People who write by hand while travelling or staying in other people's houses want a proper desk that they can carry. They need a lockable writing slope box: shut, a tidy case; open on any table, a sloped surface with paper, pens and ink to hand. It should look at home among nineteenth-century furniture.

It rides in cars beside other luggage, so its edges take knocks, and nothing on it may catch. When it is locked, no fastening may be undone from outside. Ink must not leak on the way. Owners also want a hidden place for jewellery, which a stranger looking into the open box would not notice and a knock would not open.

The maker is a small cabinet workshop with a brass bench. It cannot pay for dies or moulds at this volume.

| Need | Target or limit |
|---|---|
| Volume | 120 a year |
| Workshop cost | £1,500 at most |
| Size shut, key out | 450 x 280 x 150 mm at most |
| Mass empty | 7 kg at most |
| Contents | 3 kg; sometimes lifted by one handle |
| Parts standing proud when shut | 1 mm at most |
| Soft writing surface, one piece | at least 270 mm wide, 340 mm front to back |
| Slope in use | 5 to 10 degrees |
| Writer leaning on it | 100 N |
| Paper and pens | A4 flat; pens up to 190 mm |
| Ink | two wells |
| Hidden space | at least 150 cm³ |
| Opening the hidden space | 20 N at most, by fingertip, no tool |
| Hidden space stays shut | after a flat drop of 100 mm |
| Room humidity | 35 to 75% |

---

## What the limits mean

The case may weigh 7 kg and carry 3 kg. Lifted by one handle with half as much again for a jerk, that is 1.5 x 10 x 9.81 = 147 N, so each handle is designed for 150 N. The writer leans on the surface with 100 N.

The hard conflict is between the surface and the case. The surface must be 340 mm from front to back, but the case may be only 280 mm deep.

## A box cut on a slant

A desk with a sloping lid is the simple answer. At the size limit it gives 280 mm of the 340. Turned endways, its 280 mm less two edge bands of 11.5 mm leaves 257 of the 270 mm width.

So the box divides into two halves, and the lid swings right over to lie beside the base. A level cut would give a flat desk that needs props. A slanted cut, starting at half height on the hinge side, makes one continuous slope with both halves standing on the table.

The box is 250 x 400 x 133 mm. The cut rises at 7 degrees, from 66.5 mm at the back to 97 mm at the front. At 5 degrees the rim over the inkwell caps' low side would be at 84 mm, while the caps reach 90 mm. At 7 degrees it is at 90.8 mm. At 10 degrees only about 5 mm would be left for paper at the lid's shallow end; now there are 18 mm.

A4 sheets lie in the lid, which is 226 x 364 mm inside. The base has a second well, 160 mm deep from front to back.

## Turning over by 180 degrees

The hinge axis is at 66.5 mm, exactly half the height, so the lid's top comes down level with the underside of the base. The axis lies 0.3 mm behind the back faces, which therefore end up 0.6 mm apart and do not bind. The price is that about half of each 6 mm hinge knuckle stands outside the wall. The L-shaped brass leaves lie in the sloping rims, and their screws are covered when the box is shut.

A bought 38 mm box lock goes into the front wall. Its bolt slides 4 mm and hooks behind a strike in the lid.

## Walls, panels and damp rooms

The walls are 12 mm solid rosewood. The handle pockets are 9.5 mm deep, so a 9 mm wall would be cut right through. Long walls are dovetailed into end walls, and the brass uprights hide the joints.

A solid top 234 mm wide would move about 2 mm (0.15% per 1% of moisture, over 6%) and push the corners apart. The bottom is therefore 9 mm plywood. The top is a 6 mm plywood core with a 1.5 mm veneer on each face, so that it stays flat.

The cost limit keeps rosewood to what the owner sees and handles. The rail, dividers and ledges are mahogany; the flap boards and the drawer bottoms are mahogany-faced plywood.

## Edges that take knocks

Brass angle, 11.5 mm wide and 1.5 mm thick, covers every edge of the shut box, up to flat plates at the top's four corners. Two flat strips per edge would leave a seam on the arris, where the knocks fall. Angle is sawn from stock, which needs no tooling. It is sunk flush, glued and held by 120 brass nails. Felt stands 0.5 mm below the bottom brass and protects the table.

## Handles that lie flush

A standing handle breaks the 1 mm limit, so each bail folds into a plate sunk in the end wall. A bail 30.5 mm long that stops at 90 degrees would leave only 14.5 mm for the fingers. It would also hold the box 55 mm up, while the centre of gravity is at about 65 mm with 2 kg in the base and 1 kg in the lid, so a full case could roll out of the hands. The bail is therefore 46.5 mm long and swings up to 120 degrees. That leaves 25 mm behind the bar, which takes three fingers, and puts the grip 80 mm up.

At 120 degrees the heels have swung inward and land on sloping edges in the plate, which lugs behind it stiffen. The grip is 36.75 mm from the pivot, or 31.8 mm measured level, so each leg sees 75 x 31.8 = 2,385 N·mm. Over 26.9 mm³ at the pin hole that is 89 MPa. The grip, pulled at its middle, sees at most 150 x 67.5 / 4 = 2,531 N·mm. The pull crosses its section 30 degrees aslant and bends it both ways, over 31.3 and 46.9 mm³: 2,531 x (0.866 / 31.3 + 0.5 / 46.9) = 97 MPa. Free-cutting brass yields at about 125 MPa even when soft, so both hold. The heels land 5.2 mm from the pivot and press with 2,385 / 5.2 = 459 N, which together with the pull loads each pin with about 525 N. That bends a 2.5 mm pin to some 370 MPa, too near the limit of plain steel, so the bail pins are hardened, to 550 HV or more, and bear well over 1,000 MPa. M2 screws from inside hold the plate.

## One leather over two lids

Both wells need flaps, and the writing surface must have no ridge. Metal hinges would sit under the writer's hand. Instead a single leather, 306 x 382 mm, runs across both flaps and the joint, with calico beneath it as the hinge.

Each flap is a 9.3 mm board between rosewood cleats and rests on ledges 364 mm apart. With 100 N in the middle, each ledge carries 50 N. At the base flap's 3.2 mm tongue, 28.7 mm from the ledge, that gives 1,435 N·mm / 254 mm³ = 5.6 MPa, where plywood bears 20 MPa or more. The ledges stand on the panels, which pass the load to the table. A turn button keeps the lid's flap up while the box is being shut.

## Pens, ink and what lies beneath

The high end holds a row of bays 46 mm from front to back: an inkwell at each end, a 217 mm pen tray and a small lidded bay. The inkwells are bought, 44 mm square, with cork-lined screw caps.

The space under the pen tray is unused, which suits the hidden store. A false bottom would take height from the paper instead. Three drawers stand there, each 79 x 34 x 26 mm inside, 209 cm³ in all. A mahogany panel covers them and looks like the wall of the well.

The release is under an inkwell. Pressing an acetal plunger lowers a brass catch, which clears the panel's keeper after 1.9 mm; a leaf spring then throws that end of the panel out. The plunger and catch weigh about 9 g, and the coil spring holds them up with 8.4 N. Tripping takes about 17 mJ, which 0.09 N of weight gathers in a drop of some 190 mm. The inkwell stands on the floor around the plunger, so its weight does not count.

## Making 120 a year

- **Wood** is planed and routed, or sawn where a piece is a plain rectangle. Pocket corners are round, and housings run straight through or into one another.
- **Brass** handle plates, bails and hinge leaves are milled from free-cutting bar; knobs and the catch are turned.
- **Inlay and veneer** are laser-cut at the same 1.5 mm thickness, so the brass drops through the veneer and finishes level.
- **Bought:** lock, inkwells, screws, nails, dowel pins and the button's wave washer.

## Order of assembly

End walls go on the bottom panel, then the rail, dividers and shelf, and the long walls close the frame. Brass, nails and handles follow and are dressed level before varnishing. Inkwell floors, lock, plunger and catch come next, then drawers, cover panel and ledges. The lid is built separately with its hinges and screwed to the base with the box lying open. Calico and leather are glued last, flat across both halves.

## Check against the brief

The model still has the pinned knuckle hinges; the concealed ones that are called for below are not yet in it.

- **Size:** met, 400 x 253.3 x 133 mm over the hinge knuckles.
- **Mass:** estimated at 6.2 kg; to be weighed.
- **Proud parts:** missed at the back, where two knuckles 15 mm long stand out 3.3 mm. Elsewhere met; the cloth fold along the back joint is the most, at 0.6 mm. This is the price of the full turn on a single pin. Before release the hinges must become bought concealed ones that open 180 degrees, sunk wholly in the rims; whether a size that fits the 12 mm walls bears the lid has to be tested.
- **No outside fastening:** missed at the hinges. Their pins are only pressed in, and the ends can be reached at the back, so a thin punch could drive them out; concealed hinges put them out of reach. Elsewhere met: screws are reached from inside, and the nails are dressed level.
- **Writing surface and slope:** met, 306 x 382 mm at 7 degrees. The turn button's finger stud stands 4.5 mm up beyond the leather, at the writer's edge, where a wrist may find it; a fingernail notch in the button must replace it before release.
- **Leaning, 100 N:** the flap boards hold by calculation with the load in mid-span; the cleats' grooves and an elbow on one edge are to be tested.
- **Lifting by one handle:** bail and pins met by calculation at 150 N; the whole joint to the wall is to be tested. Three fingers fit behind the bar, in 25 mm, and the grip lies about 15 mm above the loaded box's centre of gravity.
- **Paper, pens, two inkwells:** met; A4 lies in 226 x 364 mm, and 190 mm pens in a 217 mm tray. Leakage is to be tested.
- **Hidden space:** met, 209 cm³. No catch or handle shows on the panel's face; whether a stranger overlooks it is to be tried.
- **Opening force:** estimated at 11.5 to 14 N. It depends on brass friction; to be tested. Pressing the panel back takes an estimated 19 to 24 N, which is firm.
- **100 mm drop:** to be tested. The 190 mm calculated leaves out any rebound, which would use up much of the margin, and all of it at 0.4 of the landing speed (1.4² x 100 = 196 mm). The rebound must be measured, and the plunger and catch made lighter if it comes near that.
- **Humidity:** to be tested. The panels are stable, but the brass uprights cross the walls' grain, and glue and nails must bear that movement, about 0.8 mm along the 85 mm front uprights of the base. The uprights therefore still need slotted nail holes and an elastic glue.
- **Cost:** not costed; materials and hours must be priced against the £1,500 before release. Stock angle, bought lock and inkwells, and rosewood only where it shows all serve it.
- **Volume:** nothing needs a die or mould, but 120 a year is not shown; the hours for one box have to be set against the workshop's.

design.py (build123d, millimetres) builds the pieces and their assembly, and ends with product, the parts list, where each made piece names the folder of its shop programs. Part 1 of 2:

FILE: design.py
"""Brass-bound rosewood writing slope, shut and locked: hinges at -x, lock at +x."""

from functools import cache
from math import asin, cos, degrees, pi, radians, tan

from build123d import *


BASE, LID = NEAR, FAR = BACK, FRONT = SINGLE, FORKED = BOTH = -1, 1
CUT = Mode.SUBTRACT

# Shell
DEPTH, LENGTH, HEIGHT = 250, 400, 133
SLOPE, GAP = 7, 0.6  # the split between base and lid
STAND_OFF = 0.3  # the hinge axis lies this far behind the back faces, which then never bind
WALL, PANEL = 12, 9
CORE, VENEER = 6, 1.5  # the top is plywood between two sawn veneers
LAP = 4  # rebates for the panels and at the corners
TAIL_FLARE, TAIL_R = 12, 1.6  # routed through dovetails, which the uprights hide
FOOT = 0.5  # the felt stands proud of the brass
GLUE, FIT, PLAY = 0.05, 0.1, 0.5  # room round inlay, in housings, and where wood slides or goes between two faces
IN_X, IN_Y = DEPTH / 2 - WALL, LENGTH / 2 - WALL

# Binding and inlay
BAND, BRASS, ARRIS, CAP = 11.5, 1.5, 1, 18.5
FLOOR, CEILING = FOOT + BRASS + PANEL, HEIGHT - CORE - 2 * VENEER
PIN_HEAD = 2.1
PIN_D, PIN_L, PIN_HOLE, PIN_PILOT = 1.4, 15, 1.5, 1.2  # their points go on into the panels and across the corners
END_PINS = {BASE: (7, 29), LID: (7, 32)}  # count, pitch
CORNER_PINS = {BASE: 228, LID: 238}  # between the two outermost
LONG_PINS = 11, 36
UPRIGHT_PINS = {(BASE, BACK): 5, (BASE, FRONT): 7, (LID, BACK): 5, (LID, FRONT): 3}  # every second one is in the long wall
PIN_MARGIN = 4
PLAQUE_W, PLAQUE_L, STRING = 20, 74, 1.6
INLAY_R = 0.6  # corners of the plaque, its frame and the handle plates
BORDER_IN, STEM, LEAF, LEAF_PITCH = 15, 2, 7, 16

# Handles: z runs into the wall, y up
HANDLE_Z = FOOT + 43.5
PLATE_W, PLATE_H, STEP, COVE = 96, 56, 2.5, 6
BAIL_W, BAIL_H, BAR, BAIL_PLAY = 75, 46.5, 7.5, 0.3
BAIL_SWING = 120  # lifts the grip above the full box's centre of gravity
HANDLE_SCREWS = [(-44, 0), (44, 0), (-14.5, 13), (14.5, 13)]
NICK_R, NICK = 6, 1.2
BAIL_R, HEEL_GAP, GRIP_GAP = 0.8, 0.8, 0.5  # round corners, and room for heels and grip to swing
FLANGE, BAIL_T, BODY_T, HEEL, PIVOT_D = 1, 5, 6.5, 6, 2.5
BODY_W, BODY_H, BODY_R, EAR, LUG_W, LUG_H, RELIEF_H = 81, 51, 5, 6, 10, 4.5, 19
LEG_X, PIVOT_Y, LUG_T = (BAIL_W - BAR) / 2, BAIL_H / 2 - HEEL, BAIL_T / 2 + HEEL
M2, M2_HOLE, M2_HEAD = 2, 2.4, 4.5  # ISO 10642 screws from inside, their tips dressed level
ACCESS_D = 6  # these screws are reached through the ledges
DOWEL_L, TIGHT, FREE = 14, 0.02, 0.1  # ISO 2338 and ISO 8734 pins and their fits

# Hinges, flaps and turn button: x runs up the rim from the hinge axis
KNUCKLE_R, KNUCKLE_L, KNUCKLE_Y = 3, 15, 161.5
HINGE_IN, HINGE_L, HINGE_T, MORTISE_R = 4, 56, KNUCKLE_R - GAP / 2, 2.5
HINGE_SCREWS = [(7.5, -2), (7.5, 13), (22, 31), (48, 31)]
SCREW_D, SCREW_L, SCREW_HOLE, SCREW_PILOT = 2.5, 12, 2.7, 1.8
FLAP_X, FLAP_T, FLAP_L = 14 + STAND_OFF, 10, {BASE: 169, LID: 225}
FOLD_Z = (KNUCKLE_R + GAP / 2) / 2  # 8 mm of cloth stay unglued and roll, so a flap folds flat over the knuckles
CLEAT, LIPPING, TONGUE_L, TONGUE_T, FLAP_PLAY = 34, 20, 10, 3.2, 0.7
BOARD_Y = IN_Y - FLAP_PLAY - CLEAT
LEATHER, CALICO, CALICO_LAP, TAB_R, DISH_R = 0.5, 0.5, 25, 11, 15
CREASE_R = 0.5  # inside the leather, where it folds over the joint of the shut box
CREASE_X = pi * (CREASE_R + LEATHER / 2) / 2  # the fold draws in so far, and the leather lies flat when the box is open
LEATHER_SEAT = CREASE_R + LEATHER - GAP / 2
CLOTH_SEAT, CLOTH_W = LEATHER_SEAT + CALICO, 2 * (BOARD_Y - FIT)
LEATHER_ENDS = {half: FLAP_X + FLAP_L[half] - LIPPING - FIT for half in BOTH}
CLOTH_ENDS = dict.fromkeys(BOTH, FLAP_X + CALICO_LAP - 2 * PLAY)
BUTTON_X, BUTTON_Y, BUTTON_L, BUTTON_W, BUTTON_T, STUD_H = 245.5, 60, 12, 8, 2.5, 4.5
WASHER_D, WASHER_T, WASHER_GAP = 6, 0.5, 0.7  # a DIN 137 wave washer gives the button its friction
WASHER_SEAT = BUTTON_T + WASHER_GAP

# 38 mm half-mortise box lock: the origin is on the split, at the wall's inner face
LOCK_W, LOCK_H, LOCK_T, LOCK_SKIN = 38, 30, 6.5, 1
FOREND_L, FOREND_W, LOCK_SCREWS = 64, 10, [(5.5, -27), (5.5, 27)]
KEY_Z, KEY_D, BIT_L, BIT_W = -20, 3.5, 6.5, 2
BOLT_X, BOLT_Z, BOLT_TOP, TALON, THROW = (3.2, 5.2), KEY_Z + 4.5, -2, 4.8, 4
HOOK_Y, HOOK_W, HOOK_NOSE, HOOK_Z, EYE_X = 9, 3.5, 3, (2.3, 4.3), (2.4, 6.5)
EYE_L = HOOK_W + THROW + 2 * PLAY
ESCUTCHEON_W, ESCUTCHEON_H, ESCUTCHEON_DROP = 18, 22, 4

# Row of bays
BAY, RAIL_T, RAIL_TOP, THIN, HOUSING = 46, 8, 88.5, 6, 3
BAY_X, INK_Y = IN_X - BAY / 2, IN_Y - BAY / 2
RAIL_X = IN_X - BAY - RAIL_T
SHELF_W, SHELF_Y, TRAY_Y = BAY + 2 * HOUSING - PLAY, IN_Y - BAY - THIN, 82
BEARER_T, BEARER_H = 4, 30
SHELF_Z = FLOOR + BEARER_H
BAY_Z = SHELF_Z + THIN
TRAY_T, TRAY_R, TRAY_DEEP = 12, 28, 8
TRAY_L, TRAY_MID = SHELF_Y + TRAY_Y - 2 * PLAY, (TRAY_Y - SHELF_Y) / 2  # takes a dip pen of 200 mm
TRAY_SPAN = 150  # the tray overhangs its bearers, and tips up when an end is pressed
INKWELL, INKWELL_H, NECK_D, NECK_H, NECK_PITCH = 44, 28, 26, 10, 3
INK_Z = 50  # the caps stand just under the shut lid's flap
SCALLOP_W, SCALLOP_R = 40, 8  # finger room beside each cap, down to the glass's shoulder

# Secret drawers and their cover
DRAWERS = 3
DRAWER_PITCH = (2 * SHELF_Y + BEARER_T) / DRAWERS
DRAWER_W, DRAWER_H = DRAWER_PITCH - BEARER_T - 2 * PLAY, BEARER_H - 2 * PLAY
DRAWER_SIDE, DRAWER_BOTTOM = 4, 3
SPIGOT_D, SPIGOT_L = 3, 6
KNOB_NECK, KNOB_HEAD = [(2.5, 0), (2.5, 1), (1.7, 1), (1.7, 4)], [(3.5, 4), (3.5, 6), (2.5, 7)]  # radius, height
COVER_T, COVER_H, COVER_SWING, COVER_LIFT = 11, 65, 1.6, 90
COVER_X, COVER_Y = RAIL_X - PLAY - COVER_T, IN_Y - THIN
COVER_LUG_T, COVER_LUG_L, COVER_LUG_Y = 5, 30, -50
PRESS, PLUNGER_BORE, PLUNGER_PLAY, PLUNGER_IN = 4, 11, 0.3, 11  # close to the rail, so that the catch can't wedge it
PLUNGER_D, PLUNGER_X = PLUNGER_BORE - PLUNGER_PLAY, RAIL_X + RAIL_T + PLUNGER_IN
PLUNGER_TOP, EDGE = INK_Z - PLAY, 0.5  # clear of the inkwell
CATCH_Z, CATCH_D, BARB_D, BARB_L, BARB_TIP, DRIVER_SLOT = 38, 5, 9, 7, 4, 1.2
M4, M4_L, UNDERCUT_D, UNDERCUT_L, SPOT_D, SPOT_X = 4, 9, 3, 1.3, 6, 4.5
BARB = [(BARB_D / 2, 0), (BARB_D / 2, 0.5), (BARB_TIP / 2, BARB_L)]
CATCH_L = BRASS + PLAY + RAIL_T + PLUNGER_IN - SPOT_X
KEEPER_W, KEEPER_H, KEEPER_EYE, KEEPER_SCREWS = 22, 32, 12, [(0, -12.5), (0, 12.5)]
KEEPER_Z = CATCH_Z + CATCH_D / 2 + FIT - KEEPER_EYE / 2
COIL_D, COIL_WIRE, COIL_TURNS, COIL_FREE, COIL_L = 7, 0.7, 11, 32, 21
EJECTOR_T, EJECTOR_W, EJECTOR_ROOT, EJECTOR_ARM, EJECTOR_R, EJECTOR_SUNK = 0.46, 8, 18, 65, 2, 2
EJECTOR_ANGLE = degrees(asin((EJECTOR_SUNK + PLAY - EJECTOR_T) / EJECTOR_ARM))
EJECTOR_Y, EJECTOR_Z, EJECTOR_SCREWS = -280, 48, [(-15, 0), (-6, 0)]
EJECTOR_FREE = 11  # degrees that the leaf is bent further than it sits
SMALL_SCREW, SMALL_L, SMALL_HOLE, SMALL_PILOT = 1.6, 6, 1.9, 1.1


def split_z(x):
    return HEIGHT / 2 + (x + DEPTH / 2 + STAND_OFF) * tan(radians(SLOPE))


# Frames: z points out of each rim, and into each outer face
TILT, OVER = Rot(0, -SLOPE, 0), Rot(180, 0, 0)
AXIS = Pos(-DEPTH / 2 - STAND_OFF, 0, HEIGHT / 2)
RIM = {BASE: AXIS * TILT * Pos(Z=-GAP / 2), LID: AXIS * TILT * OVER * Pos(Z=-GAP / 2)}
END = {end: Plane((0, end * LENGTH / 2, 0), (end, 0, 0), (0, -end, 0)).location for end in BOTH}
SIDE = {side: Plane((side * DEPTH / 2, 0, 0), (0, -side, 0), (-side, 0, 0)).location for side in BOTH}
LEGS = Pos(0, BAND / 2), Pos(Z=BAND / 2) * Rot(X=-90)
HANDLES = [END[end] * Pos(0, HANDLE_Z) for end in BOTH]
LOCK = Pos(IN_X, 0, split_z(IN_X))
FOREND = {BASE: LOCK * TILT, LID: LOCK * TILT * OVER}
KEYHOLE = SIDE[FRONT] * Pos(0, split_z(IN_X) + KEY_Z)
BUTTON = RIM[LID] * Pos(BUTTON_X, BUTTON_Y)
COVER = Pos(COVER_X, COVER_Y, FLOOR)
KEEPER = Pos(COVER_T, -INK_Y - COVER_Y, KEEPER_Z - FLOOR) * Plane.YZ.location
EJECTOR = Pos(COVER_T - EJECTOR_SUNK, EJECTOR_Y, EJECTOR_Z) * Plane.YZ.location * Rot(Z=180)
KEEPER_HEADS = [KEEPER * Pos(at) for at in KEEPER_SCREWS]
EJECTOR_HEADS = [EJECTOR * Pos(*at, EJECTOR_T) for at in EJECTOR_SCREWS]
TOP_EDGES = [(0, DEPTH, LENGTH), (90, LENGTH, DEPTH), (180, DEPTH, LENGTH), (270, LENGTH, DEPTH)]
CAPS = [Rot(Z=turn) * Pos(-run / 2, -across / 2) for turn, run, across in TOP_EDGES]
BORDERS = [(run, Rot(Z=turn) * Pos(0, BORDER_IN - across / 2)) for turn, run, across in TOP_EDGES]


def about(size, middle=0):
    return middle - size / 2, middle + size / 2


def row(count, pitch):
    return [(i - (count - 1) / 2) * pitch for i in range(count)]


def block(x, y, z, mode=Mode.ADD):
    """A box between two x, two y and two z."""
    with Locations((sum(x) / 2, sum(y) / 2, sum(z) / 2)):
        Box(*(abs(b - a) for a, b in (x, y, z)), mode=mode)


def peg(d, z, mode=Mode.ADD):
    """A cylinder between two z."""
    with Locations((0, 0, sum(z) / 2)):
        Cylinder(d / 2, abs(z[1] - z[0]), mode=mode)


def recess(places, outline, depth, room=0):
    """Sinks an outline along z of each place, with room all round."""
    with BuildSketch() as s:
        add(outline)
        if room:
            offset(amount=room)
    for place in places:
        extrude(place * s.sketch, depth, dir=Plane(place).z_dir, mode=CUT)


def rounded(x, y, radius):
    with BuildSketch() as s, Locations((sum(x) / 2, sum(y) / 2)):
        RectangleRounded(abs(x[1] - x[0]), abs(y[1] - y[0]), radius)
    return s.sketch


def board(x, y, z):
    """A plain board that stands on its origin."""
    with BuildPart() as p:
        block(about(x), about(y), (0, z))
    return p.part


def turned(*points):
    """A round piece from its (radius, z) outline."""
    with BuildPart() as p:
        with BuildSketch(Plane.XZ):
            Polygon((0, points[0][1]), *points, (0, points[-1][1]), align=None)
        revolve()
    return p.part


# ---- Binding: x runs along the arris, and the legs lie on z = 0 and y = 0


def run_places(half, run):
    edge = Pos(0, FOOT) if half == BASE else Pos(0, HEIGHT) * Rot(Z=180)
    return [face * edge for face in (END if run == DEPTH else SIDE).values()]


def run_pins(half, run):
    places = [*row(*END_PINS[half]), *about(CORNER_PINS[half])] if run == DEPTH else row(*LONG_PINS)
    return [Pos(x) * LEGS[0] for x in places]


def upright(half, side, end):
    """An upright's place at the rim, the x of its square end, and its pins, on each leg in turn."""
    rim = split_z(side * DEPTH / 2) + half * GAP / 2 / cos(radians(SLOPE))
    length = rim - FOOT - BAND if half == BASE else HEIGHT - BAND - rim
    count, hand = UPRIGHT_PINS[half, side], side * end
    pins = [half * hand * (length / 2 + 1 + x) for x in row(count, (length - 2 * PIN_MARGIN - 2) / (count - 1))]
    return END[end] * Pos(hand * DEPTH / 2, rim) * Rot(Z=90 * hand), half * hand * length, [Pos(x) * LEGS[i % 2] for i, x in enumerate(pins)]


def pin_places(half):
    rows = [(place, run_pins(half, run)) for run in (DEPTH, LENGTH) for place in run_places(half, run)]
    rows += [upright(half, side, end)[::2] for side in BOTH for end in BOTH]
    return [place * pin for place, pins in rows for pin in pins]


def brass_angle(length, pins):
    with BuildPart() as p:
        block(about(length), (0, BAND), (0, BAND))
        fillet(p.edges().group_by(Axis.Z)[0].sort_by(Axis.Y)[:3], ARRIS)
        block(about(length), (BRASS, BAND), (BRASS, BAND), CUT)
        with Locations([pin * OVER for pin in pins]):
            CounterSinkHole(PIN_HOLE / 2, PIN_HEAD / 2, counter_sink_angle=90)
    return p.part


def make_binding(half, run):
    with BuildPart() as p:
        add(brass_angle(run, run_pins(half, run)))
        for way in BOTH:
            split(bisect_by=Plane((way * run / 2, 0, 0), z_dir=(way, 0, 1)), keep=Keep.BOTTOM)  # mitre
            if half == LID:
                block(about(2 * CAP, way * run / 2), (0, BRASS), (0, BAND), CUT)  # seat of a corner plate
    return p.part


def make_upright(half, side, end):
    _, butt, pins = upright(half, side, end)
    with BuildPart() as p:
        add(brass_angle(DEPTH, pins))
        with BuildSketch():
            Polygon((0, 0), (butt, 0), (butt, BAND), (-end * BAND * tan(radians(SLOPE)), BAND), align=None)
        extrude(amount=BAND, both=True, mode=Mode.INTERSECT)
    return p.part


def make_corner_plate():
    with BuildPart() as p:
        with BuildSketch() as s:
            Rectangle(CAP, CAP, align=Align.MIN)
            fillet([v for v in s.vertices() if abs(v.X - v.Y) < 1], ARRIS)
        extrude(amount=-BRASS)
        for plane in Plane.XZ, Plane.YZ:  # the binding's round arris runs on along two edges
            extrude(plane * rounded((0, 2 * CAP), (-CAP, 0), ARRIS), CAP, both=True, mode=Mode.INTERSECT)
    return p.part


# ---- Inlay


def border_outline(run):  # a stem with a row of plain leaves
    length = run - 2 * (CAP + STEM)
    with BuildSketch() as leaf:
        with BuildLine():
            Line((-LEAF / 2, 0), (LEAF / 2, 0))
            TangentArc((LEAF / 2, 0), (0, LEAF + 1), tangent=(0, 1))
            TangentArc((-LEAF / 2, 0), (0, LEAF + 1), tangent=(0, 1))
        make_face()
        fillet(leaf.vertices().sort_by(Axis.Y)[-1], STEM / 2)
    with BuildSketch() as s:
        SlotOverall(length, STEM)
        with GridLocations(LEAF_PITCH, 0, int(length / LEAF_PITCH), 1):
            add(leaf.sketch)
    return s.sketch


def plaque_outline(margin=0):
    return rounded(about(PLAQUE_W + 2 * margin), about(PLAQUE_L + 2 * margin), INLAY_R)


def frame_outline():
    with BuildSketch() as s:
        add(plaque_outline(2 * STRING))
        add(plaque_outline(STRING), mode=CUT)
    return s.sketch


def keyhole_outline(room):
    with BuildSketch() as s:
        Circle(KEY_D / 2 + room)
        Rectangle(BIT_W + 2 * room, BIT_L + room, align=(Align.CENTER, Align.MAX))
    return s.sketch


def shield_outline():
    with BuildSketch() as s:
        with Locations((0, -ESCUTCHEON_DROP)):
            Rectangle(ESCUTCHEON_W, ESCUTCHEON_H)
        fillet(s.vertices().group_by(Axis.Y)[0], ESCUTCHEON_W / 2 - 1)
        fillet(s.vertices().group_by(Axis.Y)[-1], MORTISE_R)
    return s.sketch


def inlay(outline):
    with BuildPart() as p:
        extrude(outline, BRASS, dir=(0, 0, -1))
    return p.part


def make_border(run):
    return inlay(border_outline(run))


def make_plaque():
    return inlay(plaque_outline())


def make_plaque_frame():
    return inlay(frame_outline())


def make_escutcheon():
    with BuildPart() as p:
        extrude(shield_outline(), BRASS)
        recess([Pos()], keyhole_outline(0.4), BRASS)
    return p.part


# ---- Shell


def hinge_outline(hand):
    outer = LENGTH / 2 - HINGE_IN - KNUCKLE_Y
    return rounded((HINGE_IN, HINGE_L), (-hand * KNUCKLE_L, hand * outer), MORTISE_R)


def screw_places(half):
    """Hinge screws, then those of the lock or strike."""
    hinges = [RIM[half] * Pos(x, hand * (KNUCKLE_Y + y)) for hand in BOTH for x, y in HINGE_SCREWS]
    return hinges + [FOREND[half] * Pos(at) for at in LOCK_SCREWS]


@cache
def carcass(half):
    """The four walls of one half as a master body."""
    field = FOOT + BAND, HEIGHT - BAND
    with BuildPart() as p:
        block(about(DEPTH - 2 * BRASS), about(LENGTH - 2 * BRASS), (FOOT + BRASS, HEIGHT - BRASS))
        block(about(DEPTH), about(LENGTH - 2 * BAND), field)
        block(about(DEPTH - 2 * BAND), about(LENGTH), field)
        block(about(2 * IN_X), about(2 * IN_Y), (0, HEIGHT), CUT)
        for z in (0, FLOOR), (CEILING, HEIGHT):  # panel rebates
            block(about(2 * (IN_X + LAP)), about(2 * (IN_Y + LAP)), z, CUT)
        split(bisect_by=Plane(RIM[half]), keep=Keep.BOTTOM)

        # Seats in the rim for cloth, hinges and lock
        with Locations(RIM[half]):
            block((-1, FLAP_X), about(2 * KNUCKLE_Y - KNUCKLE_L), (-CLOTH_SEAT, 0), CUT)
            for hand in BOTH:
                block((-1, HINGE_IN), about(KNUCKLE_L + 2 * PLAY, hand * KNUCKLE_Y), (-KNUCKLE_R, 0), CUT)
        for hand in BOTH:
            recess([RIM[half] * Pos(0, hand * KNUCKLE_Y)], hinge_outline(hand), -HINGE_T, FIT)
        recess([FOREND[half]], rounded(about(2 * FOREND_W), about(FOREND_L), MORTISE_R), -BRASS, FIT)
        with Locations(screw_places(half)):
            peg(SCREW_PILOT, (-SCREW_L - 1, 0), CUT)

        if half == LID:  # room for the lock's hooks and the turn button
            recess([FOREND[LID]], rounded((-WALL, EYE_X[1] + 1), about(LOCK_W), MORTISE_R), -HOOK_Z[1] - 1)
            flank = BUTTON_W / 2 + FIT
            recess([BUTTON], rounded((-WALL, flank), (-flank, BUTTON_L + flank + 1), MORTISE_R), -BUTTON_T - 2 * FIT)
            with Locations(BUTTON):
                peg(WASHER_D + PLAY, (-WASHER_SEAT, 0), CUT)
                peg(SCREW_PILOT, (-SCREW_L - 1, 0), CUT)
        else:  # seats for handles and lock, and housings for the row of bays
            recess(HANDLES, plate_outline(), FLANGE, GLUE)
            recess(HANDLES, body_outline(), BODY_T, FIT)
            for way in BOTH:
                recess(HANDLES, rounded(about(LUG_W + 2, way * LEG_X), about(RELIEF_H, PIVOT_Y - BAIL_T / 2), MORTISE_R), LUG_T + 1)
            with Locations([place * Pos(x, y, WALL) for place in HANDLES for x, y in HANDLE_SCREWS]):
                add(turned((M2_HOLE / 2, -WALL), (M2_HOLE / 2, (M2_HOLE - M2_HEAD) / 2), (M2_HEAD / 2, 0)), mode=CUT)
            recess([LOCK * Plane.YZ.location], lock_outline(), LOCK_T + FIT, FIT)
            recess([KEYHOLE], rounded(about(KEY_D + 2), (-BIT_L - 1.5, KEY_D / 2 + 1), MORTISE_R), WALL)
            recess([KEYHOLE], shield_outline(), BRASS, GLUE)
            block(about(RAIL_T + 2 * FIT, RAIL_X + RAIL_T / 2), about(2 * (IN_Y + LAP)), (0, HEIGHT), CUT)
            housings((IN_X, IN_X + HOUSING))
    return p.part


def housings(x):
    """Cuts the housings of the shelf and the three dividers between two x."""
    block(x, about(2 * SHELF_Y), (SHELF_Z - FIT, BAY_Z + FIT), CUT)
    block(x, about(THIN + 2 * FIT, TRAY_Y + THIN / 2), (BAY_Z, HEIGHT), CUT)
    for y in about(2 * SHELF_Y + THIN):
        block(x, about(THIN + 2 * FIT, y), (0, HEIGHT), CUT)

def dovetailed(half, side, room=0):
    """A long wall's outline, with a tail under every second one of the uprights' pins."""
    place, _, pins = upright(half, side, NEAR)
    heights, shoulder = [(place * pin).position.Z for pin in pins], IN_Y + LAP
    with BuildSketch() as s:
        Rectangle(2 * shoulder, HEIGHT, align=(Align.CENTER, Align.MIN))
        with Locations([Pos(way * LENGTH / 2, z) * Rot(Z=90 * way) for way in BOTH for z in heights[1::2]]):
            Trapezoid(abs(heights[1] - heights[0]) + 2 + 2 * room, WALL - LAP, 90 - TAIL_FLARE, align=(Align.CENTER, Align.MIN))
        fillet([v for v in s.vertices() if abs(v.X) < shoulder + FIT and FLOOR < v.Y < CEILING], TAIL_R)
    return s.sketch


def pilot_holes(half, face):
    with Locations([face.inverse() * pin for pin in pin_places(half) if Plane(pin).z_dir == Plane(face).z_dir]):
        peg(PIN_PILOT, (0, WALL), CUT)

def make_end_wall(half, end):
    with BuildPart() as p:
        add(END[end].inverse() * carcass(half))
        block(about(DEPTH), (0, HEIGHT), (0, WALL), Mode.INTERSECT)
        for side in BOTH:
            block((side * IN_X, side * DEPTH), (0, HEIGHT), (WALL - LAP, WALL), CUT)
            recess([END[end].inverse() * SIDE[side]], dovetailed(half, side, GLUE), BAND)
        pilot_holes(half, END[end])
    return p.part


def make_long_wall(half, side):
    with BuildPart() as p:
        add(SIDE[side].inverse() * carcass(half))
        extrude(dovetailed(half, side), WALL, dir=(0, 0, 1), mode=Mode.INTERSECT)
        for way in BOTH:
            block((way * (IN_Y + LAP), way * LENGTH), (0, HEIGHT), (BAND, WALL), CUT)
        pilot_holes(half, SIDE[side])
    return p.part


def make_panel(thickness):
    return board(2 * (IN_X + LAP - FIT), 2 * (IN_Y + LAP - FIT), thickness)


def make_top_veneer():
    """As thick as the brass, and cut through for it."""
    with BuildPart() as p:
        block(about(DEPTH - 2 * (BAND + GLUE)), about(LENGTH - 2 * (BAND + GLUE)), (-VENEER, 0))
        recess(CAPS, rounded((0, CAP), (0, CAP), ARRIS), -VENEER, GLUE)
        for run, place in BORDERS:
            recess([place], border_outline(run), -VENEER, GLUE)
        recess([Pos()], plaque_outline(2 * STRING), -VENEER, GLUE)
    return p.part


def make_plaque_string():
    """The line of veneer between the plaque and its frame."""
    with BuildPart() as p:
        add(inlay(plaque_outline(STRING - GLUE)))
        recess([Pos()], plaque_outline(), -VENEER, GLUE)
    return p.part


def make_felt():
    return board(DEPTH - 2 * (BAND + PLAY), LENGTH - 2 * (BAND + PLAY), FOOT + BRASS)


# ---- Handles


def plate_outline():
    with BuildSketch() as s:
        Rectangle(PLATE_W - 2 * STEP, PLATE_H - 2 * STEP)
        with GridLocations(PLATE_W - 2 * STEP, PLATE_H - 2 * STEP, 2, 2):
            Circle(COVE, mode=CUT)
        Rectangle(PLATE_W, PLATE_H - 2 * (2 * STEP + COVE))
        Rectangle(PLATE_W - 2 * (2 * STEP + COVE), PLATE_H)
        fillet(s.vertices(), INLAY_R)
    return s.sketch


def body_outline():  # the plate's back, with an ear for each end screw
    with BuildSketch() as s:
        RectangleRounded(BODY_W, BODY_H, BODY_R)
        SlotOverall(PLATE_W - 2, EAR)
        fillet([v for v in s.vertices() if abs(v.Y) < EAR and abs(v.X) < BODY_W / 2 + 1], MORTISE_R)
    return s.sketch


def bail_outline(room=0, over=0, under=0):
    with BuildSketch() as s:
        with Locations((0, BAIL_H / 2 + over)):
            hanging = Align.CENTER, Align.MAX
            Rectangle(BAIL_W + 2 * room, BAIL_H + over + under, align=hanging)
            Rectangle(BAIL_W - 2 * (BAR + room), BAIL_H + over - BAR - under, align=hanging, mode=CUT)
        fillet(s.vertices(), BAIL_R)
    return s.sketch


def make_handle_plate():
    lug_top = PIVOT_Y - HEEL - PLAY  # the lugs stiffen the sloping edges where the heels land
    with BuildPart() as p:
        extrude(plate_outline(), FLANGE)
        extrude(body_outline(), BODY_T)
        recess([Pos()], bail_outline(BAIL_PLAY, HEEL_GAP, GRIP_GAP), BAIL_T)
        with BuildSketch():  # nail nick
            with Locations((0, NICK_R - NICK - BAIL_PLAY - BAIL_H / 2)):
                Circle(NICK_R)
                Rectangle(2 * NICK_R, NICK_R, align=(Align.CENTER, Align.MIN), mode=CUT)
        extrude(amount=BAIL_T / 2, mode=CUT)
        for way in BOTH:
            block(about(LUG_W, way * LEG_X), (lug_top - LUG_H, lug_top), (BODY_T, LUG_T))
            window = rounded(about(BAR + 2 * BAIL_R, way * LEG_X), (-BAIL_T / 2, HEEL + HEEL_GAP), BAIL_R)
            for tilt in 0, BAIL_SWING - 90:  # the heel's way through, and then down to its stop
                recess([Pos(0, PIVOT_Y, BAIL_T / 2) * Rot(X=tilt) * Pos(Z=BAIL_T / 2)], window, LUG_T)
            with Locations(Pos(way * BODY_W / 2, PIVOT_Y, BAIL_T / 2) * Rot(Y=90 * way)):
                peg(PIVOT_D - TIGHT, (-DOWEL_L - 0.3, 0), CUT)
        with Locations(HANDLE_SCREWS):
            peg(M2, (0, BODY_T), CUT)
    return p.part


def make_bail():
    with BuildPart() as p:
        extrude(bail_outline(), BAIL_T)
        with Locations(Pos(0, PIVOT_Y, BAIL_T / 2) * Rot(Y=90)):
            peg(PIVOT_D + FREE, about(BAIL_W), CUT)
    return p.part


# ---- Hinges, flaps and turn button


def knuckles(hand):
    third = KNUCKLE_L / 3
    return [about(third, -third), about(third, third)] if hand == FORKED else [about(third - 4 * FIT)]


def make_hinge_leaf(hand):
    """L-shaped: the right-handed leaf is forked and grips the pin, the left-handed one turns on it."""
    with BuildPart() as p:
        with BuildSketch() as s:
            add(hinge_outline(hand))
            add(rounded((WALL, DEPTH), (-hand * DEPTH, hand * (IN_Y - KNUCKLE_Y)), MORTISE_R), mode=CUT)
            split(bisect_by=Plane((0, -hand * KNUCKLE_L / 2, 0), z_dir=(0, hand, 0)))
            for y in knuckles(hand):
                with Locations((0, y[0])):
                    Rectangle(HINGE_IN, y[1] - y[0], align=Align.MIN)
            fillet([v for v in s.vertices() if abs(v.X - HINGE_IN) < FIT and abs(v.Y) < KNUCKLE_L], 1)
        extrude(amount=-HINGE_T)
        with Locations(Pos(Z=GAP / 2) * Rot(X=-90)):
            for y in knuckles(hand):
                peg(2 * KNUCKLE_R, y)
            peg(PIVOT_D + (-TIGHT if hand == FORKED else FREE), about(KNUCKLE_L), CUT)
        with Locations([(x, hand * y) for x, y in HINGE_SCREWS]):
            CounterSinkHole(SCREW_HOLE / 2, SCREW_D, counter_sink_angle=90)
    return p.part


def tongued(width, top):
    """Adds a flap member with a tongue at each end."""
    block((0, width), about(2 * BOARD_Y), (-FLAP_T, top))
    block((0, width), about(2 * (BOARD_Y + TONGUE_L)), about(TONGUE_T, -FLAP_T / 2))


def make_flap_board(half):
    with BuildPart() as p:
        tongued(FLAP_L[half] - LIPPING, -LEATHER_SEAT)
        block((0, CALICO_LAP), about(LENGTH), (-CLOTH_SEAT, 0), CUT)
    return p.part


def make_lipping(half):
    with BuildPart() as p:
        tongued(LIPPING, 0)
        peg(2 * DISH_R, (-BUTTON_T, 0), CUT)  # a nail gets under the pull tab
        if half == LID:
            with Locations((BUTTON_X - FLAP_X - FLAP_L[LID] + LIPPING, BUTTON_Y)):
                peg(2 * BUTTON_L + BUTTON_W + 2, (-BUTTON_T - PLAY, 0), CUT)
    return p.part


def make_cleat(half):
    with BuildPart() as p:
        block(about(FLAP_L[half]), (0, CLEAT), (-FLAP_T, 0))
        block(about(FLAP_L[half]), (0, TONGUE_L + PLAY), about(TONGUE_T + 2 * FIT, -FLAP_T / 2), CUT)
    return p.part


def folded(radius, thickness, ends):
    """Adds a sheet that runs from one flap over the joint to the other; the origin is on the hinge axis."""
    with Locations(Pos(CREASE_X) * Rot(X=90)):
        peg(2 * (radius + thickness), about(CLOTH_W))
        peg(2 * radius, about(CLOTH_W), CUT)
    split(bisect_by=Plane.YZ.offset(CREASE_X), keep=Keep.BOTTOM)
    for half in BOTH:
        block((CREASE_X, ends[half]), about(CLOTH_W), (half * radius, half * (radius + thickness)))


def make_leather():
    """One skiver, with a pull tab at each end."""
    with BuildPart() as p:
        folded(CREASE_R, LEATHER, LEATHER_ENDS)
        for half in BOTH:
            with Locations((LEATHER_ENDS[half], 0)):
                peg(2 * TAB_R, (half * CREASE_R, half * (CREASE_R + LEATHER)))
    return p.part


def make_cloth_hinge():
    with BuildPart() as p:
        folded(CREASE_R + LEATHER, CALICO, CLOTH_ENDS)
    return p.part


def make_turn_button():
    with BuildPart() as p:
        with BuildSketch():
            SlotCenterPoint((-BUTTON_L / 2, 0), (0, 0), BUTTON_W)
        extrude(amount=-BUTTON_T)
        CounterSinkHole(SCREW_HOLE / 2, SCREW_D, counter_sink_angle=90)
        with Locations((-BUTTON_L, 0)):
            peg(BUTTON_W / 2, (0, STUD_H))  # finger stud
        fillet(p.edges().sort_by(Axis.Z)[-1], ARRIS)
    return p.part


def make_friction_washer():
    with BuildPart() as p:
        peg(WASHER_D, (0, WASHER_T))
        Hole(SCREW_HOLE / 2)
    return p.part


# ---- Ledges and the row of bays


def under_rim(half, x, z, drop):
    """A thin board across the box, cut off parallel to the rim."""
    with BuildPart() as p:
        block(x, about(THIN), (0, -half * HEIGHT))
        split(bisect_by=Plane(Pos(Z=-z) * RIM[half] * Pos(Z=-drop)), keep=Keep.BOTTOM)
    return p.part


def make_base_ledge(end):
    """The cover tucks behind the far ledge, and butts on the near one, which runs on to the rail."""
    with BuildPart() as p:
        add(under_rim(BASE, (PLAY - IN_X, COVER_X if end == FAR else RAIL_X), FLOOR, FLAP_T))
        with Locations([Pos(x, 0, HANDLE_Z + z - FLOOR) * Rot(X=90) for x, z in HANDLE_SCREWS]):
            peg(ACCESS_D, about(THIN), CUT)
        if end == FAR:  # the last hole runs out as a notch
            x, z = max(HANDLE_SCREWS)
            block((x, RAIL_X), about(THIN), about(ACCESS_D, HANDLE_Z + z - FLOOR), CUT)
    return p.part


def make_lid_ledge():
    return under_rim(LID, about(2 * IN_X - PLAY), CEILING, FLAP_T)


def scallop(middle):
    return rounded(about(SCALLOP_W, middle), (INK_Z + INKWELL_H, HEIGHT), SCALLOP_R)


def make_divider(z):
    return under_rim(BASE, about(SHELF_W, BAY_X), z, 1)


def make_tall_divider():
    with BuildPart() as p:
        add(make_divider(FLOOR))
        recess([Pos(0, THIN / 2, -FLOOR) * Plane.XZ.location], scallop(BAY_X), THIN)
    return p.part


def catch_slot(width, middle=0):
    return rounded(about(width, middle), (CATCH_Z - CATCH_D / 2 - PRESS - 1, CATCH_Z + (width - PLAY) / 2), CATCH_D / 2)


def make_rail():
    with BuildPart() as p:
        block((0, RAIL_T), about(2 * (IN_Y + LAP) - PLAY), (FLOOR, RAIL_TOP))
        housings((RAIL_T - HOUSING, RAIL_T))
        window = rounded(about(2 * SHELF_Y + 2), (0, SHELF_Z + PLAY), MORTISE_R)
        for opening in window, catch_slot(CATCH_D + 2, -INK_Y), scallop(-INK_Y), scallop(INK_Y):
            recess([Plane.YZ.location], opening, RAIL_T)
    return p.part


def make_shelf():
    return board(SHELF_W, 2 * SHELF_Y - PLAY, THIN)


def make_bearer():
    return board(BAY - PLAY, BEARER_T, BEARER_H)


def make_pen_tray():
    with BuildPart() as p:
        block(about(BAY - 2 * PLAY), about(TRAY_L), (0, TRAY_T))
        with Locations(Pos(Z=TRAY_T - TRAY_DEEP + TRAY_R) * Rot(X=90)):
            peg(2 * TRAY_R, about(LENGTH), CUT)
    return p.part


def make_bay_lid():
    with BuildPart() as p:
        block(about(BAY - 2 * PLAY), about(SHELF_Y - TRAY_Y - THIN - 2 * PLAY), (-THIN, 0))
        Hole(SPIGOT_D / 2)
    return p.part


def make_knob():
    r = SPIGOT_D / 2 - GLUE
    return turned((r, -SPIGOT_L), (r, 0), *KNOB_NECK, *KNOB_HEAD)


def make_fixed_floor():
    return board(BAY - 2 * PLAY, BAY - 2 * PLAY, INK_Z - FLOOR)


# ---- Secret drawers


def make_guide_floor():
    """Carries the near inkwell, and guides the plunger in a dish under it; the top of its slot stops the catch."""
    face = PLAY - BAY / 2
    with BuildPart() as p:
        add(Pos(Z=FLOOR) * make_fixed_floor())
        with Locations((face + PLUNGER_IN, 0)):
            peg(PLUNGER_BORE, (FLOOR, INK_Z), CUT)
            peg(2 * DISH_R, (PLUNGER_TOP - PRESS, INK_Z), CUT)
        recess([Plane.YZ.offset(face).location], catch_slot(CATCH_D + PLAY), PLUNGER_IN)
    return p.part


def make_plunger():
    with BuildPart() as p:
        peg(PLUNGER_D, (FLOOR + PRESS - CATCH_Z, PLUNGER_TOP - CATCH_Z))
        chamfer(p.edges().filter_by(GeomType.CIRCLE), EDGE)
        peg(COIL_D + PLAY, (-CATCH_Z, FLOOR + COIL_L - CATCH_Z), CUT)
        with Locations(Rot(Y=-90)):
            peg(M4, about(PLUNGER_BORE), CUT)
            peg(SPOT_D, (SPOT_X, PLUNGER_D), CUT)
    return p.part


def make_catch():
    """Screws into the plunger through the rail."""
    neck = -CATCH_L - UNDERCUT_L
    stud = [(M4 / 2, -CATCH_L - M4_L), (M4 / 2, neck), (UNDERCUT_D / 2, neck), (UNDERCUT_D / 2, -CATCH_L)]
    with BuildPart() as p:
        add(turned(*stud, (CATCH_D / 2, -CATCH_L), (CATCH_D / 2, 0), *BARB))
        block(about(BARB_D), about(DRIVER_SLOT), (BARB_L - DRIVER_SLOT, BARB_L), CUT)
    return p.part


def keeper_outline():
    return rounded(about(KEEPER_W), about(KEEPER_H), MORTISE_R)


def make_cover_panel():
    """The origin is where the far end swings behind its ledge."""
    with BuildPart() as p:
        block((0, COVER_T), (PLAY - 2 * COVER_Y, THIN - PLAY), (0, COVER_H))
        recess([KEEPER], keeper_outline(), -BRASS, FIT)
        recess([KEEPER], rounded(about(KEEPER_EYE + 1), about(KEEPER_EYE + 3, 1.5), MORTISE_R), -BRASS - BARB_L - PLAY)
        recess([EJECTOR], rounded((-EJECTOR_ROOT - 2, EJECTOR_ARM + 2), about(EJECTOR_W + 2), MORTISE_R), EJECTOR_SUNK)
        with Locations(KEEPER_HEADS + EJECTOR_HEADS):
            peg(SMALL_PILOT, (-SMALL_L - PLAY, 0), CUT)
    return p.part


def make_cover_lug():
    """Gets under the rail before the keeper meets the catch, so that the cover can't ride up the barb or be lifted off it."""
    return board(COVER_LUG_T, COVER_LUG_L, BEARER_H)


def make_keeper():
    with BuildPart() as p:
        with BuildSketch():
            add(keeper_outline())
            Rectangle(KEEPER_EYE, KEEPER_EYE, mode=CUT)
        extrude(amount=-BRASS)
        with Locations(KEEPER_SCREWS):
            CounterSinkHole(SMALL_HOLE / 2, SMALL_SCREW, counter_sink_angle=90)
    return p.part


def make_ejector_spring():
    bend = Axis((0, 0, EJECTOR_T + EJECTOR_R), (0, -1, 0))
    with BuildPart() as p:
        block((-EJECTOR_ROOT, 0), about(EJECTOR_W), (0, EJECTOR_T))
        section = p.faces().sort_by(Axis.X)[-1]
        revolve(section, bend, EJECTOR_ANGLE)
        extrude(section.rotate(bend, EJECTOR_ANGLE), EJECTOR_ARM)
        with Locations(EJECTOR_SCREWS):
            peg(SMALL_HOLE, (0, EJECTOR_T), CUT)
    return p.part


def make_coil_spring():
    with BuildPart() as p:
        peg(COIL_D, (0, COIL_L))
        peg(COIL_D - 2 * COIL_WIRE, (0, COIL_L), CUT)
    return p.part


def make_drawer_back():
    """Rebated for the sides and the bottom; z = 0 is its outer face."""
    with BuildPart() as p:
        block(about(DRAWER_W), (0, DRAWER_H), (-THIN / 2, 0))
        block(about(DRAWER_W - 2 * DRAWER_SIDE), (DRAWER_BOTTOM, DRAWER_H), (-THIN, 0))
    return p.part


def make_drawer_front():
    with BuildPart() as p:
        add(make_drawer_back())
        with Locations((0, DRAWER_H / 2)):
            Hole(SPIGOT_D / 2)
    return p.part


def make_drawer_side():
    return board(BAY - THIN, DRAWER_SIDE, DRAWER_H - DRAWER_BOTTOM)


def make_drawer_bottom():
    return board(BAY - THIN, DRAWER_W, DRAWER_BOTTOM)


# ---- Bought parts


def lock_outline(inset=0):
    return rounded(about(LOCK_W - 2 * inset), (inset - LOCK_H, LOCK_H), 3.5 - inset)


def make_strike():
    with BuildPart() as p:
        block((0, FOREND_W), about(FOREND_L), (-BRASS, 0))
        fillet(p.edges().filter_by(Axis.Z).group_by(Axis.X)[-1], MORTISE_R)
        for way in BOTH:
            block(EYE_X, about(EYE_L, way * HOOK_Y), (-BRASS, 0), CUT)
        with Locations(LOCK_SCREWS):
            CounterSinkHole(SCREW_HOLE / 2, SCREW_D, counter_sink_angle=90)
    return p.part

def make_lock_case():  # it also holds sprung levers
    inside, half_w = (LOCK_SKIN, LOCK_T - LOCK_SKIN), LOCK_W / 2 - LOCK_SKIN
    with BuildPart() as p:
        extrude(Plane.YZ * lock_outline(), LOCK_T)
        split(bisect_by=Plane(TILT * Pos(Z=-BRASS)), keep=Keep.BOTTOM)
        block(inside, about(2 * half_w), (BOLT_Z - FIT, BOLT_TOP), CUT)  # the bolt's way
        block(inside, about(2 * BIT_L + 2), about(2 * BIT_L + 2, KEY_Z), CUT)  # the bit's way
        for way in BOTH:
            block((BOLT_X[0] - FIT, BOLT_X[1] + FIT), about(EYE_L, way * HOOK_Y), (BOLT_TOP, 0), CUT)
        add(TILT * make_strike())
        keyway = Pos(Z=KEY_Z) * Plane.YZ.location
        recess([keyway * Pos(Z=LOCK_T)], keyhole_outline(FIT), -LOCK_SKIN)
        with Locations(keyway):
            peg(1.8, (0, LOCK_T))  # key pin
    return p.part


def make_lock_bolt():
    half_w = LOCK_W / 2 - LOCK_SKIN
    with BuildPart() as p:
        block(BOLT_X, (-half_w, half_w - THROW), (BOLT_Z, BOLT_TOP - FIT))
        block(BOLT_X, (-TALON, TALON - THROW), (BOLT_Z, KEY_Z + BIT_L + PLAY), CUT)  # the bit pushes in this notch
        for way in BOTH:
            heel = way * HOOK_Y + (HOOK_W - THROW) / 2
            block(BOLT_X, (heel - HOOK_W, heel), (BOLT_TOP - FIT, HOOK_Z[1]))
            block(BOLT_X, (heel - HOOK_W - HOOK_NOSE, heel), HOOK_Z)
    return p.part


def make_key():
    shank, bow = 19, 6
    with BuildPart() as p:
        block((0.3, 4.3), about(BIT_W), (-BIT_L, 0))
        with Locations(Rot(Y=90)):
            peg(KEY_D, (0, shank))
            peg(2, (0, 7), CUT)
        with Locations(Pos(shank + bow - 0.5) * Rot(X=90)):
            Torus(bow, 1.3)
    return p.part

def make_inkwell():
    with BuildPart() as p:
        extrude(rounded(about(INKWELL), about(INKWELL), 4), INKWELL_H)
        peg(NECK_D, (INKWELL_H, INKWELL_H + NECK_H))
        peg(INKWELL - 8, (5, INKWELL_H - 4), CUT)
        peg(NECK_D - 6, (5, INKWELL_H + NECK_H), CUT)
    return p.part


def make_inkwell_cap():  # it seals by a cork liner
    with BuildPart() as p:
        peg(NECK_D + 4, (2 - NECK_H, 2))
        fillet(p.edges().sort_by(Axis.Z)[-1], 1.5)
        peg(NECK_D, (-NECK_H, 0), CUT)
    return p.part


def make_pin():
    r = PIN_D / 2
    return turned((PIN_HEAD / 2, 0), (r, PIN_HEAD / 2 - r), (r, PIN_L - 1), (0.1, PIN_L))


def make_wood_screw(d, length):
    with BuildPart() as p:
        add(turned((0.1, -length), (d / 2, 1.2 * d - length), (d / 2, -d / 2), (d, 0)))
        block(about(2 * d), about(d / 4), (-d / 4, 0), CUT)
    return p.part


def make_handle_screw():
    return turned((0.4 * M2, -WALL), (M2 / 2, 0.1 * M2 - WALL), (M2 / 2, (M2 - M2_HEAD) / 2), (M2_HEAD / 2, 0))


def make_spring_screw():
    d = SMALL_SCREW
    with BuildPart() as p:
        add(turned((0.1, -SMALL_L), (d / 2, 1.2 * d - SMALL_L), (d / 2, 0), (d, 0), (d, 0.7 * d)))
        fillet(p.edges().sort_by(Axis.Z)[-1], d / 2)
        block(about(2 * d), about(d / 4), (d / 3, d), CUT)
    return p.part


def make_dowel():
    with BuildPart() as p:
        peg(PIVOT_D, (0, DOWEL_L))
        chamfer(p.edges().filter_by(GeomType.CIRCLE), PIVOT_D / 10)
    return p.part


if __name__ == "__main__":

    def copies(piece, places):
        return [place * piece for place in places]

    def placed_upright(*corner):
        return upright(*corner)[0] * make_upright(*corner)

    top = Pos(Z=HEIGHT)
    flap = {half: RIM[half] * Pos(FLAP_X) for half in BOTH}
    cleats = {half: [flap[half] * Pos(FLAP_L[half] / 2) * Rot(Z=turn) * Pos(0, BOARD_Y) for turn in (0, 180)] for half in BOTH}
    bay_lid = Pos(BAY_X, (SHELF_Y + TRAY_Y + THIN) / 2, BAY_Z + BEARER_H + THIN)
    bearers = *about(TRAY_SPAN, TRAY_MID), TRAY_Y + THIN + BEARER_T / 2, SHELF_Y - BEARER_T / 2
    drawers = [Pos(BAY_X, y, FLOOR) for y in row(DRAWERS, DRAWER_PITCH)]
    drawer_back = Pos(BAY / 2) * Plane.YZ.location
    drawer_front = Rot(Z=180) * drawer_back
    drawer_sides = [Pos(0, y, DRAWER_BOTTOM) for y in about(DRAWER_W - DRAWER_SIDE)]
    pivots = [Pos(way * BODY_W / 2, PIVOT_Y, BAIL_T / 2) * Rot(Y=-90 * way) for way in BOTH]
    pins = pin_places(BASE) + pin_places(LID)

    assembly = Compound(children=[
        Pos(Z=FLOOR - PANEL) * make_panel(PANEL),  # Bottom panel
        Pos(Z=CEILING + VENEER) * make_panel(CORE),  # Top panel
        top * make_top_veneer(),  # Top veneer
        Pos(Z=CEILING) * make_panel(VENEER),  # Backing veneer
        make_felt(),  # Felt
        END[NEAR] * make_end_wall(BASE, NEAR),  # Base near wall
        END[FAR] * make_end_wall(BASE, FAR),  # Base far wall
        SIDE[BACK] * make_long_wall(BASE, BACK),  # Base back wall
        SIDE[FRONT] * make_long_wall(BASE, FRONT),  # Base front wall
        END[NEAR] * make_end_wall(LID, NEAR),  # Lid near wall
        END[FAR] * make_end_wall(LID, FAR),  # Lid far wall
        SIDE[BACK] * make_long_wall(LID, BACK),  # Lid back wall
        SIDE[FRONT] * make_long_wall(LID, FRONT),  # Lid front wall
        *copies(make_binding(BASE, DEPTH), run_places(BASE, DEPTH)),  # Base end binding
        *copies(make_binding(BASE, LENGTH), run_places(BASE, LENGTH)),  # Base long binding
        *copies(make_binding(LID, DEPTH), run_places(LID, DEPTH)),  # Lid end binding
        *copies(make_binding(LID, LENGTH), run_places(LID, LENGTH)),  # Lid long binding
        placed_upright(BASE, BACK, NEAR),  # Base back near upright
        placed_upright(BASE, BACK, FAR),  # Base back far upright
        placed_upright(BASE, FRONT, NEAR),  # Base front near upright
        placed_upright(BASE, FRONT, FAR),  # Base front far upright
        placed_upright(LID, BACK, NEAR),  # Lid back near upright
        placed_upright(LID, BACK, FAR),  # Lid back far upright
        placed_upright(LID, FRONT, NEAR),  # Lid front near upright
        placed_upright(LID, FRONT, FAR),  # Lid front far upright
        *copies(make_pin(), pins),  # Binding pin
        *copies(make_corner_plate(), [top * place for place in CAPS]),  # Corner plate
        *copies(make_border(DEPTH), [top * place for run, place in BORDERS if run == DEPTH]),  # End border
        *copies(make_border(LENGTH), [top * place for run, place in BORDERS if run == LENGTH]),  # Long border
        top * make_plaque(),  # Plaque
        top * make_plaque_string(),  # Plaque string
        top * make_plaque_frame(),  # Plaque frame
        *copies(make_handle_plate(), HANDLES),  # Handle plate
        *copies(make_bail(), HANDLES),  # Bail
        *copies(make_dowel(), [place * pivot for place in HANDLES for pivot in pivots]),  # Bail pin
        *copies(make_handle_screw(), [place * Pos(x, y, WALL) for place in HANDLES for x, y in HANDLE_SCREWS]),  # Handle screw
        *copies(make_hinge_leaf(FORKED), [RIM[half] * Pos(0, KNUCKLE_Y) for half in BOTH]),  # Forked hinge leaf
        *copies(make_hinge_leaf(SINGLE), [RIM[half] * Pos(0, -KNUCKLE_Y) for half in BOTH]),  # Single hinge leaf
        *copies(make_dowel(), [AXIS * Pos(0, end * KNUCKLE_Y + DOWEL_L / 2) * Rot(X=90) for end in BOTH]),  # Hinge pin
        *copies(make_wood_screw(SCREW_D, SCREW_L), screw_places(BASE) + screw_places(LID) + [BUTTON]),  # Wood screw
        LOCK * make_lock_case(),  # Lock case
        LOCK * make_lock_bolt(),  # Lock bolt
        FOREND[LID] * make_strike(),  # Strike
        LOCK * Pos(LOCK_SKIN, 0, KEY_Z) * make_key(),  # Key
        KEYHOLE * make_escutcheon(),  # Escutcheon
        flap[BASE] * make_flap_board(BASE),  # Base flap board
        flap[LID] * make_flap_board(LID),  # Lid flap board
        flap[BASE] * Pos(FLAP_L[BASE] - LIPPING) * make_lipping(BASE),  # Base lipping
        flap[LID] * Pos(FLAP_L[LID] - LIPPING) * make_lipping(LID),  # Lid lipping
        *copies(make_cleat(BASE), cleats[BASE]),  # Base cleat
        *copies(make_cleat(LID), cleats[LID]),  # Lid cleat
        AXIS * TILT * make_leather(),  # Leather
        AXIS * TILT * make_cloth_hinge(),  # Cloth hinge
        BUTTON * make_turn_button(),  # Turn button
        BUTTON * Pos(Z=-WASHER_SEAT) * make_friction_washer(),  # Friction washer
        Pos(0, THIN / 2 - IN_Y, FLOOR) * make_base_ledge(NEAR),  # Long ledge
        Pos(0, IN_Y - THIN / 2, FLOOR) * make_base_ledge(FAR),  # Base ledge
        *copies(make_lid_ledge(), [Pos(0, y, CEILING) for y in about(2 * IN_Y - THIN)]),  # Lid ledge
        Pos(RAIL_X) * make_rail(),  # Rail
        Pos(BAY_X, 0, SHELF_Z) * make_shelf(),  # Shelf
        *copies(make_tall_divider(), [Pos(0, y, FLOOR) for y in about(2 * SHELF_Y + THIN)]),  # Tall divider
        Pos(0, TRAY_Y + THIN / 2, BAY_Z) * make_divider(BAY_Z),  # Short divider
        *copies(make_bearer(), [Pos(BAY_X, y, FLOOR) for y in row(DRAWERS - 1, DRAWER_PITCH)]),  # Bearer
        *copies(make_bearer(), [Pos(BAY_X, y, BAY_Z) for y in bearers]),  # Bearer
        Pos(BAY_X, TRAY_MID, BAY_Z + BEARER_H) * make_pen_tray(),  # Pen tray
        bay_lid * make_bay_lid(),  # Bay lid
        Pos(BAY_X, INK_Y, FLOOR) * make_fixed_floor(),  # Fixed floor
        Pos(BAY_X - PLAY, -INK_Y) * make_guide_floor(),  # Guide floor
        *copies(make_inkwell(), [Pos(BAY_X, end * INK_Y, INK_Z) for end in BOTH]),  # Inkwell
        *copies(make_inkwell_cap(), [Pos(BAY_X, end * INK_Y, INK_Z + INKWELL_H + NECK_H) for end in BOTH]),  # Inkwell cap
        Pos(PLUNGER_X, -INK_Y, FLOOR) * make_coil_spring(),  # Coil spring
        Pos(PLUNGER_X, -INK_Y, CATCH_Z) * make_plunger(),  # Plunger
        Pos(COVER_X + COVER_T - BRASS, -INK_Y, CATCH_Z) * Rot(Y=-90) * make_catch(),  # Catch
        COVER * make_cover_panel(),  # Cover panel
        Pos(COVER_X + COVER_T + COVER_LUG_T / 2, COVER_LUG_Y, FLOOR) * make_cover_lug(),  # Cover lug
        COVER * KEEPER * make_keeper(),  # Keeper
        *copies(make_wood_screw(SMALL_SCREW, SMALL_L), [COVER * place for place in KEEPER_HEADS]),  # Keeper screw
        COVER * EJECTOR * make_ejector_spring(),  # Ejector spring
        *copies(make_spring_screw(), [COVER * place for place in EJECTOR_HEADS]),  # Spring screw
        *copies(make_drawer_front(), [place * drawer_front for place in drawers]),  # Drawer front
        *copies(make_drawer_back(), [place * drawer_back for place in drawers]),  # Drawer back
        *copies(make_drawer_side(), [place * side for place in drawers for side in drawer_sides]),  # Drawer side
        *copies(make_drawer_bottom(), drawers),  # Drawer bottom
        *copies(make_knob(), [place * drawer_front * Pos(0, DRAWER_H / 2) for place in drawers] + [bay_lid]),  # Knob
    ])

    UP, DOWN, LEFT, RIGHT, TO_NEAR, TO_FAR = [0, 0, 1], [0, 0, -1], [-1, 0, 0], [1, 0, 0], [0, -1, 0], [0, 1, 0]
    HALVES = {BASE: "Base", LID: "Lid"}
    WALLS = {"near": TO_NEAR, "far": TO_FAR, "back": LEFT, "front": RIGHT}
    CORNERS = [(side, end) for side in ("back", "front") for end in ("near", "far")]

    def some(piece, *numbers):
        return [f"{piece}-{n}" for n in numbers]

    def paired(*pieces):
        return [f"{name} {piece}" for name in HALVES.values() for piece in pieces]

    def made(material, finish, *pieces, **more):
        return {p: {"folder": p.lower().replace(" ", "_"), "material": material, "finish": finish, **more} for p in pieces}

    def glued(host, *others):
        return [[other, host, "glue"] for other in others]

    def put(names, way, travel=40, **more):
        return {"put": [names] if isinstance(names, str) else names, "from": list(way), "travel": travel, **more}

    def group(name, first, *steps):
        return {"group": name, "steps": [{"put": [first]}, *steps]}

    def members(steps):
        return [copy for step in steps for copy in step.get("put", []) if not copy.startswith("@")]

    def pins_in(half, wall):
        first = 1 if half == BASE else len(pin_places(BASE)) + 1
        return [f"Binding pin-{n}" for n, place in enumerate(pin_places(half), first) if Plane(place).z_dir == -Vector(WALLS[wall])]

    def binding_steps(half):
        name, away = HALVES[half], [0, 0, half]
        steps = [put(f"{name} {side} {end} upright-1", WALLS[end]) for side, end in CORNERS]
        steps += [put(some(f"{name} {run} binding", 1, 2), away) for run in ("end", "long")]
        return steps + [put(pins_in(half, wall), way) for wall, way in WALLS.items()]

    def flap_group(half):
        name = HALVES[half]
        return group(f"{name} flap", f"{name} flap board-1", put(f"{name} lipping-1", Plane(RIM[half]).x_dir),
                     put(f"{name} cleat-1", [0, -half, 0]), put(f"{name} cleat-2", [0, half, 0]))

    def screws(half):
        """Those of the hinges, and those of the lock or strike."""
        first, count = 1 + (half == LID) * len(screw_places(BASE)), 2 * len(HINGE_SCREWS)
        names = some("Wood screw", *range(first, first + len(screw_places(half))))
        return names[:count], names[count:]

    def swung_open(names, way):
        return dict.fromkeys(names, DEPTH * way)

    def flap_steps(half):
        return [flap_group(half), put(f"@{HALVES[half]} flap", Plane(RIM[half]).z_dir)]
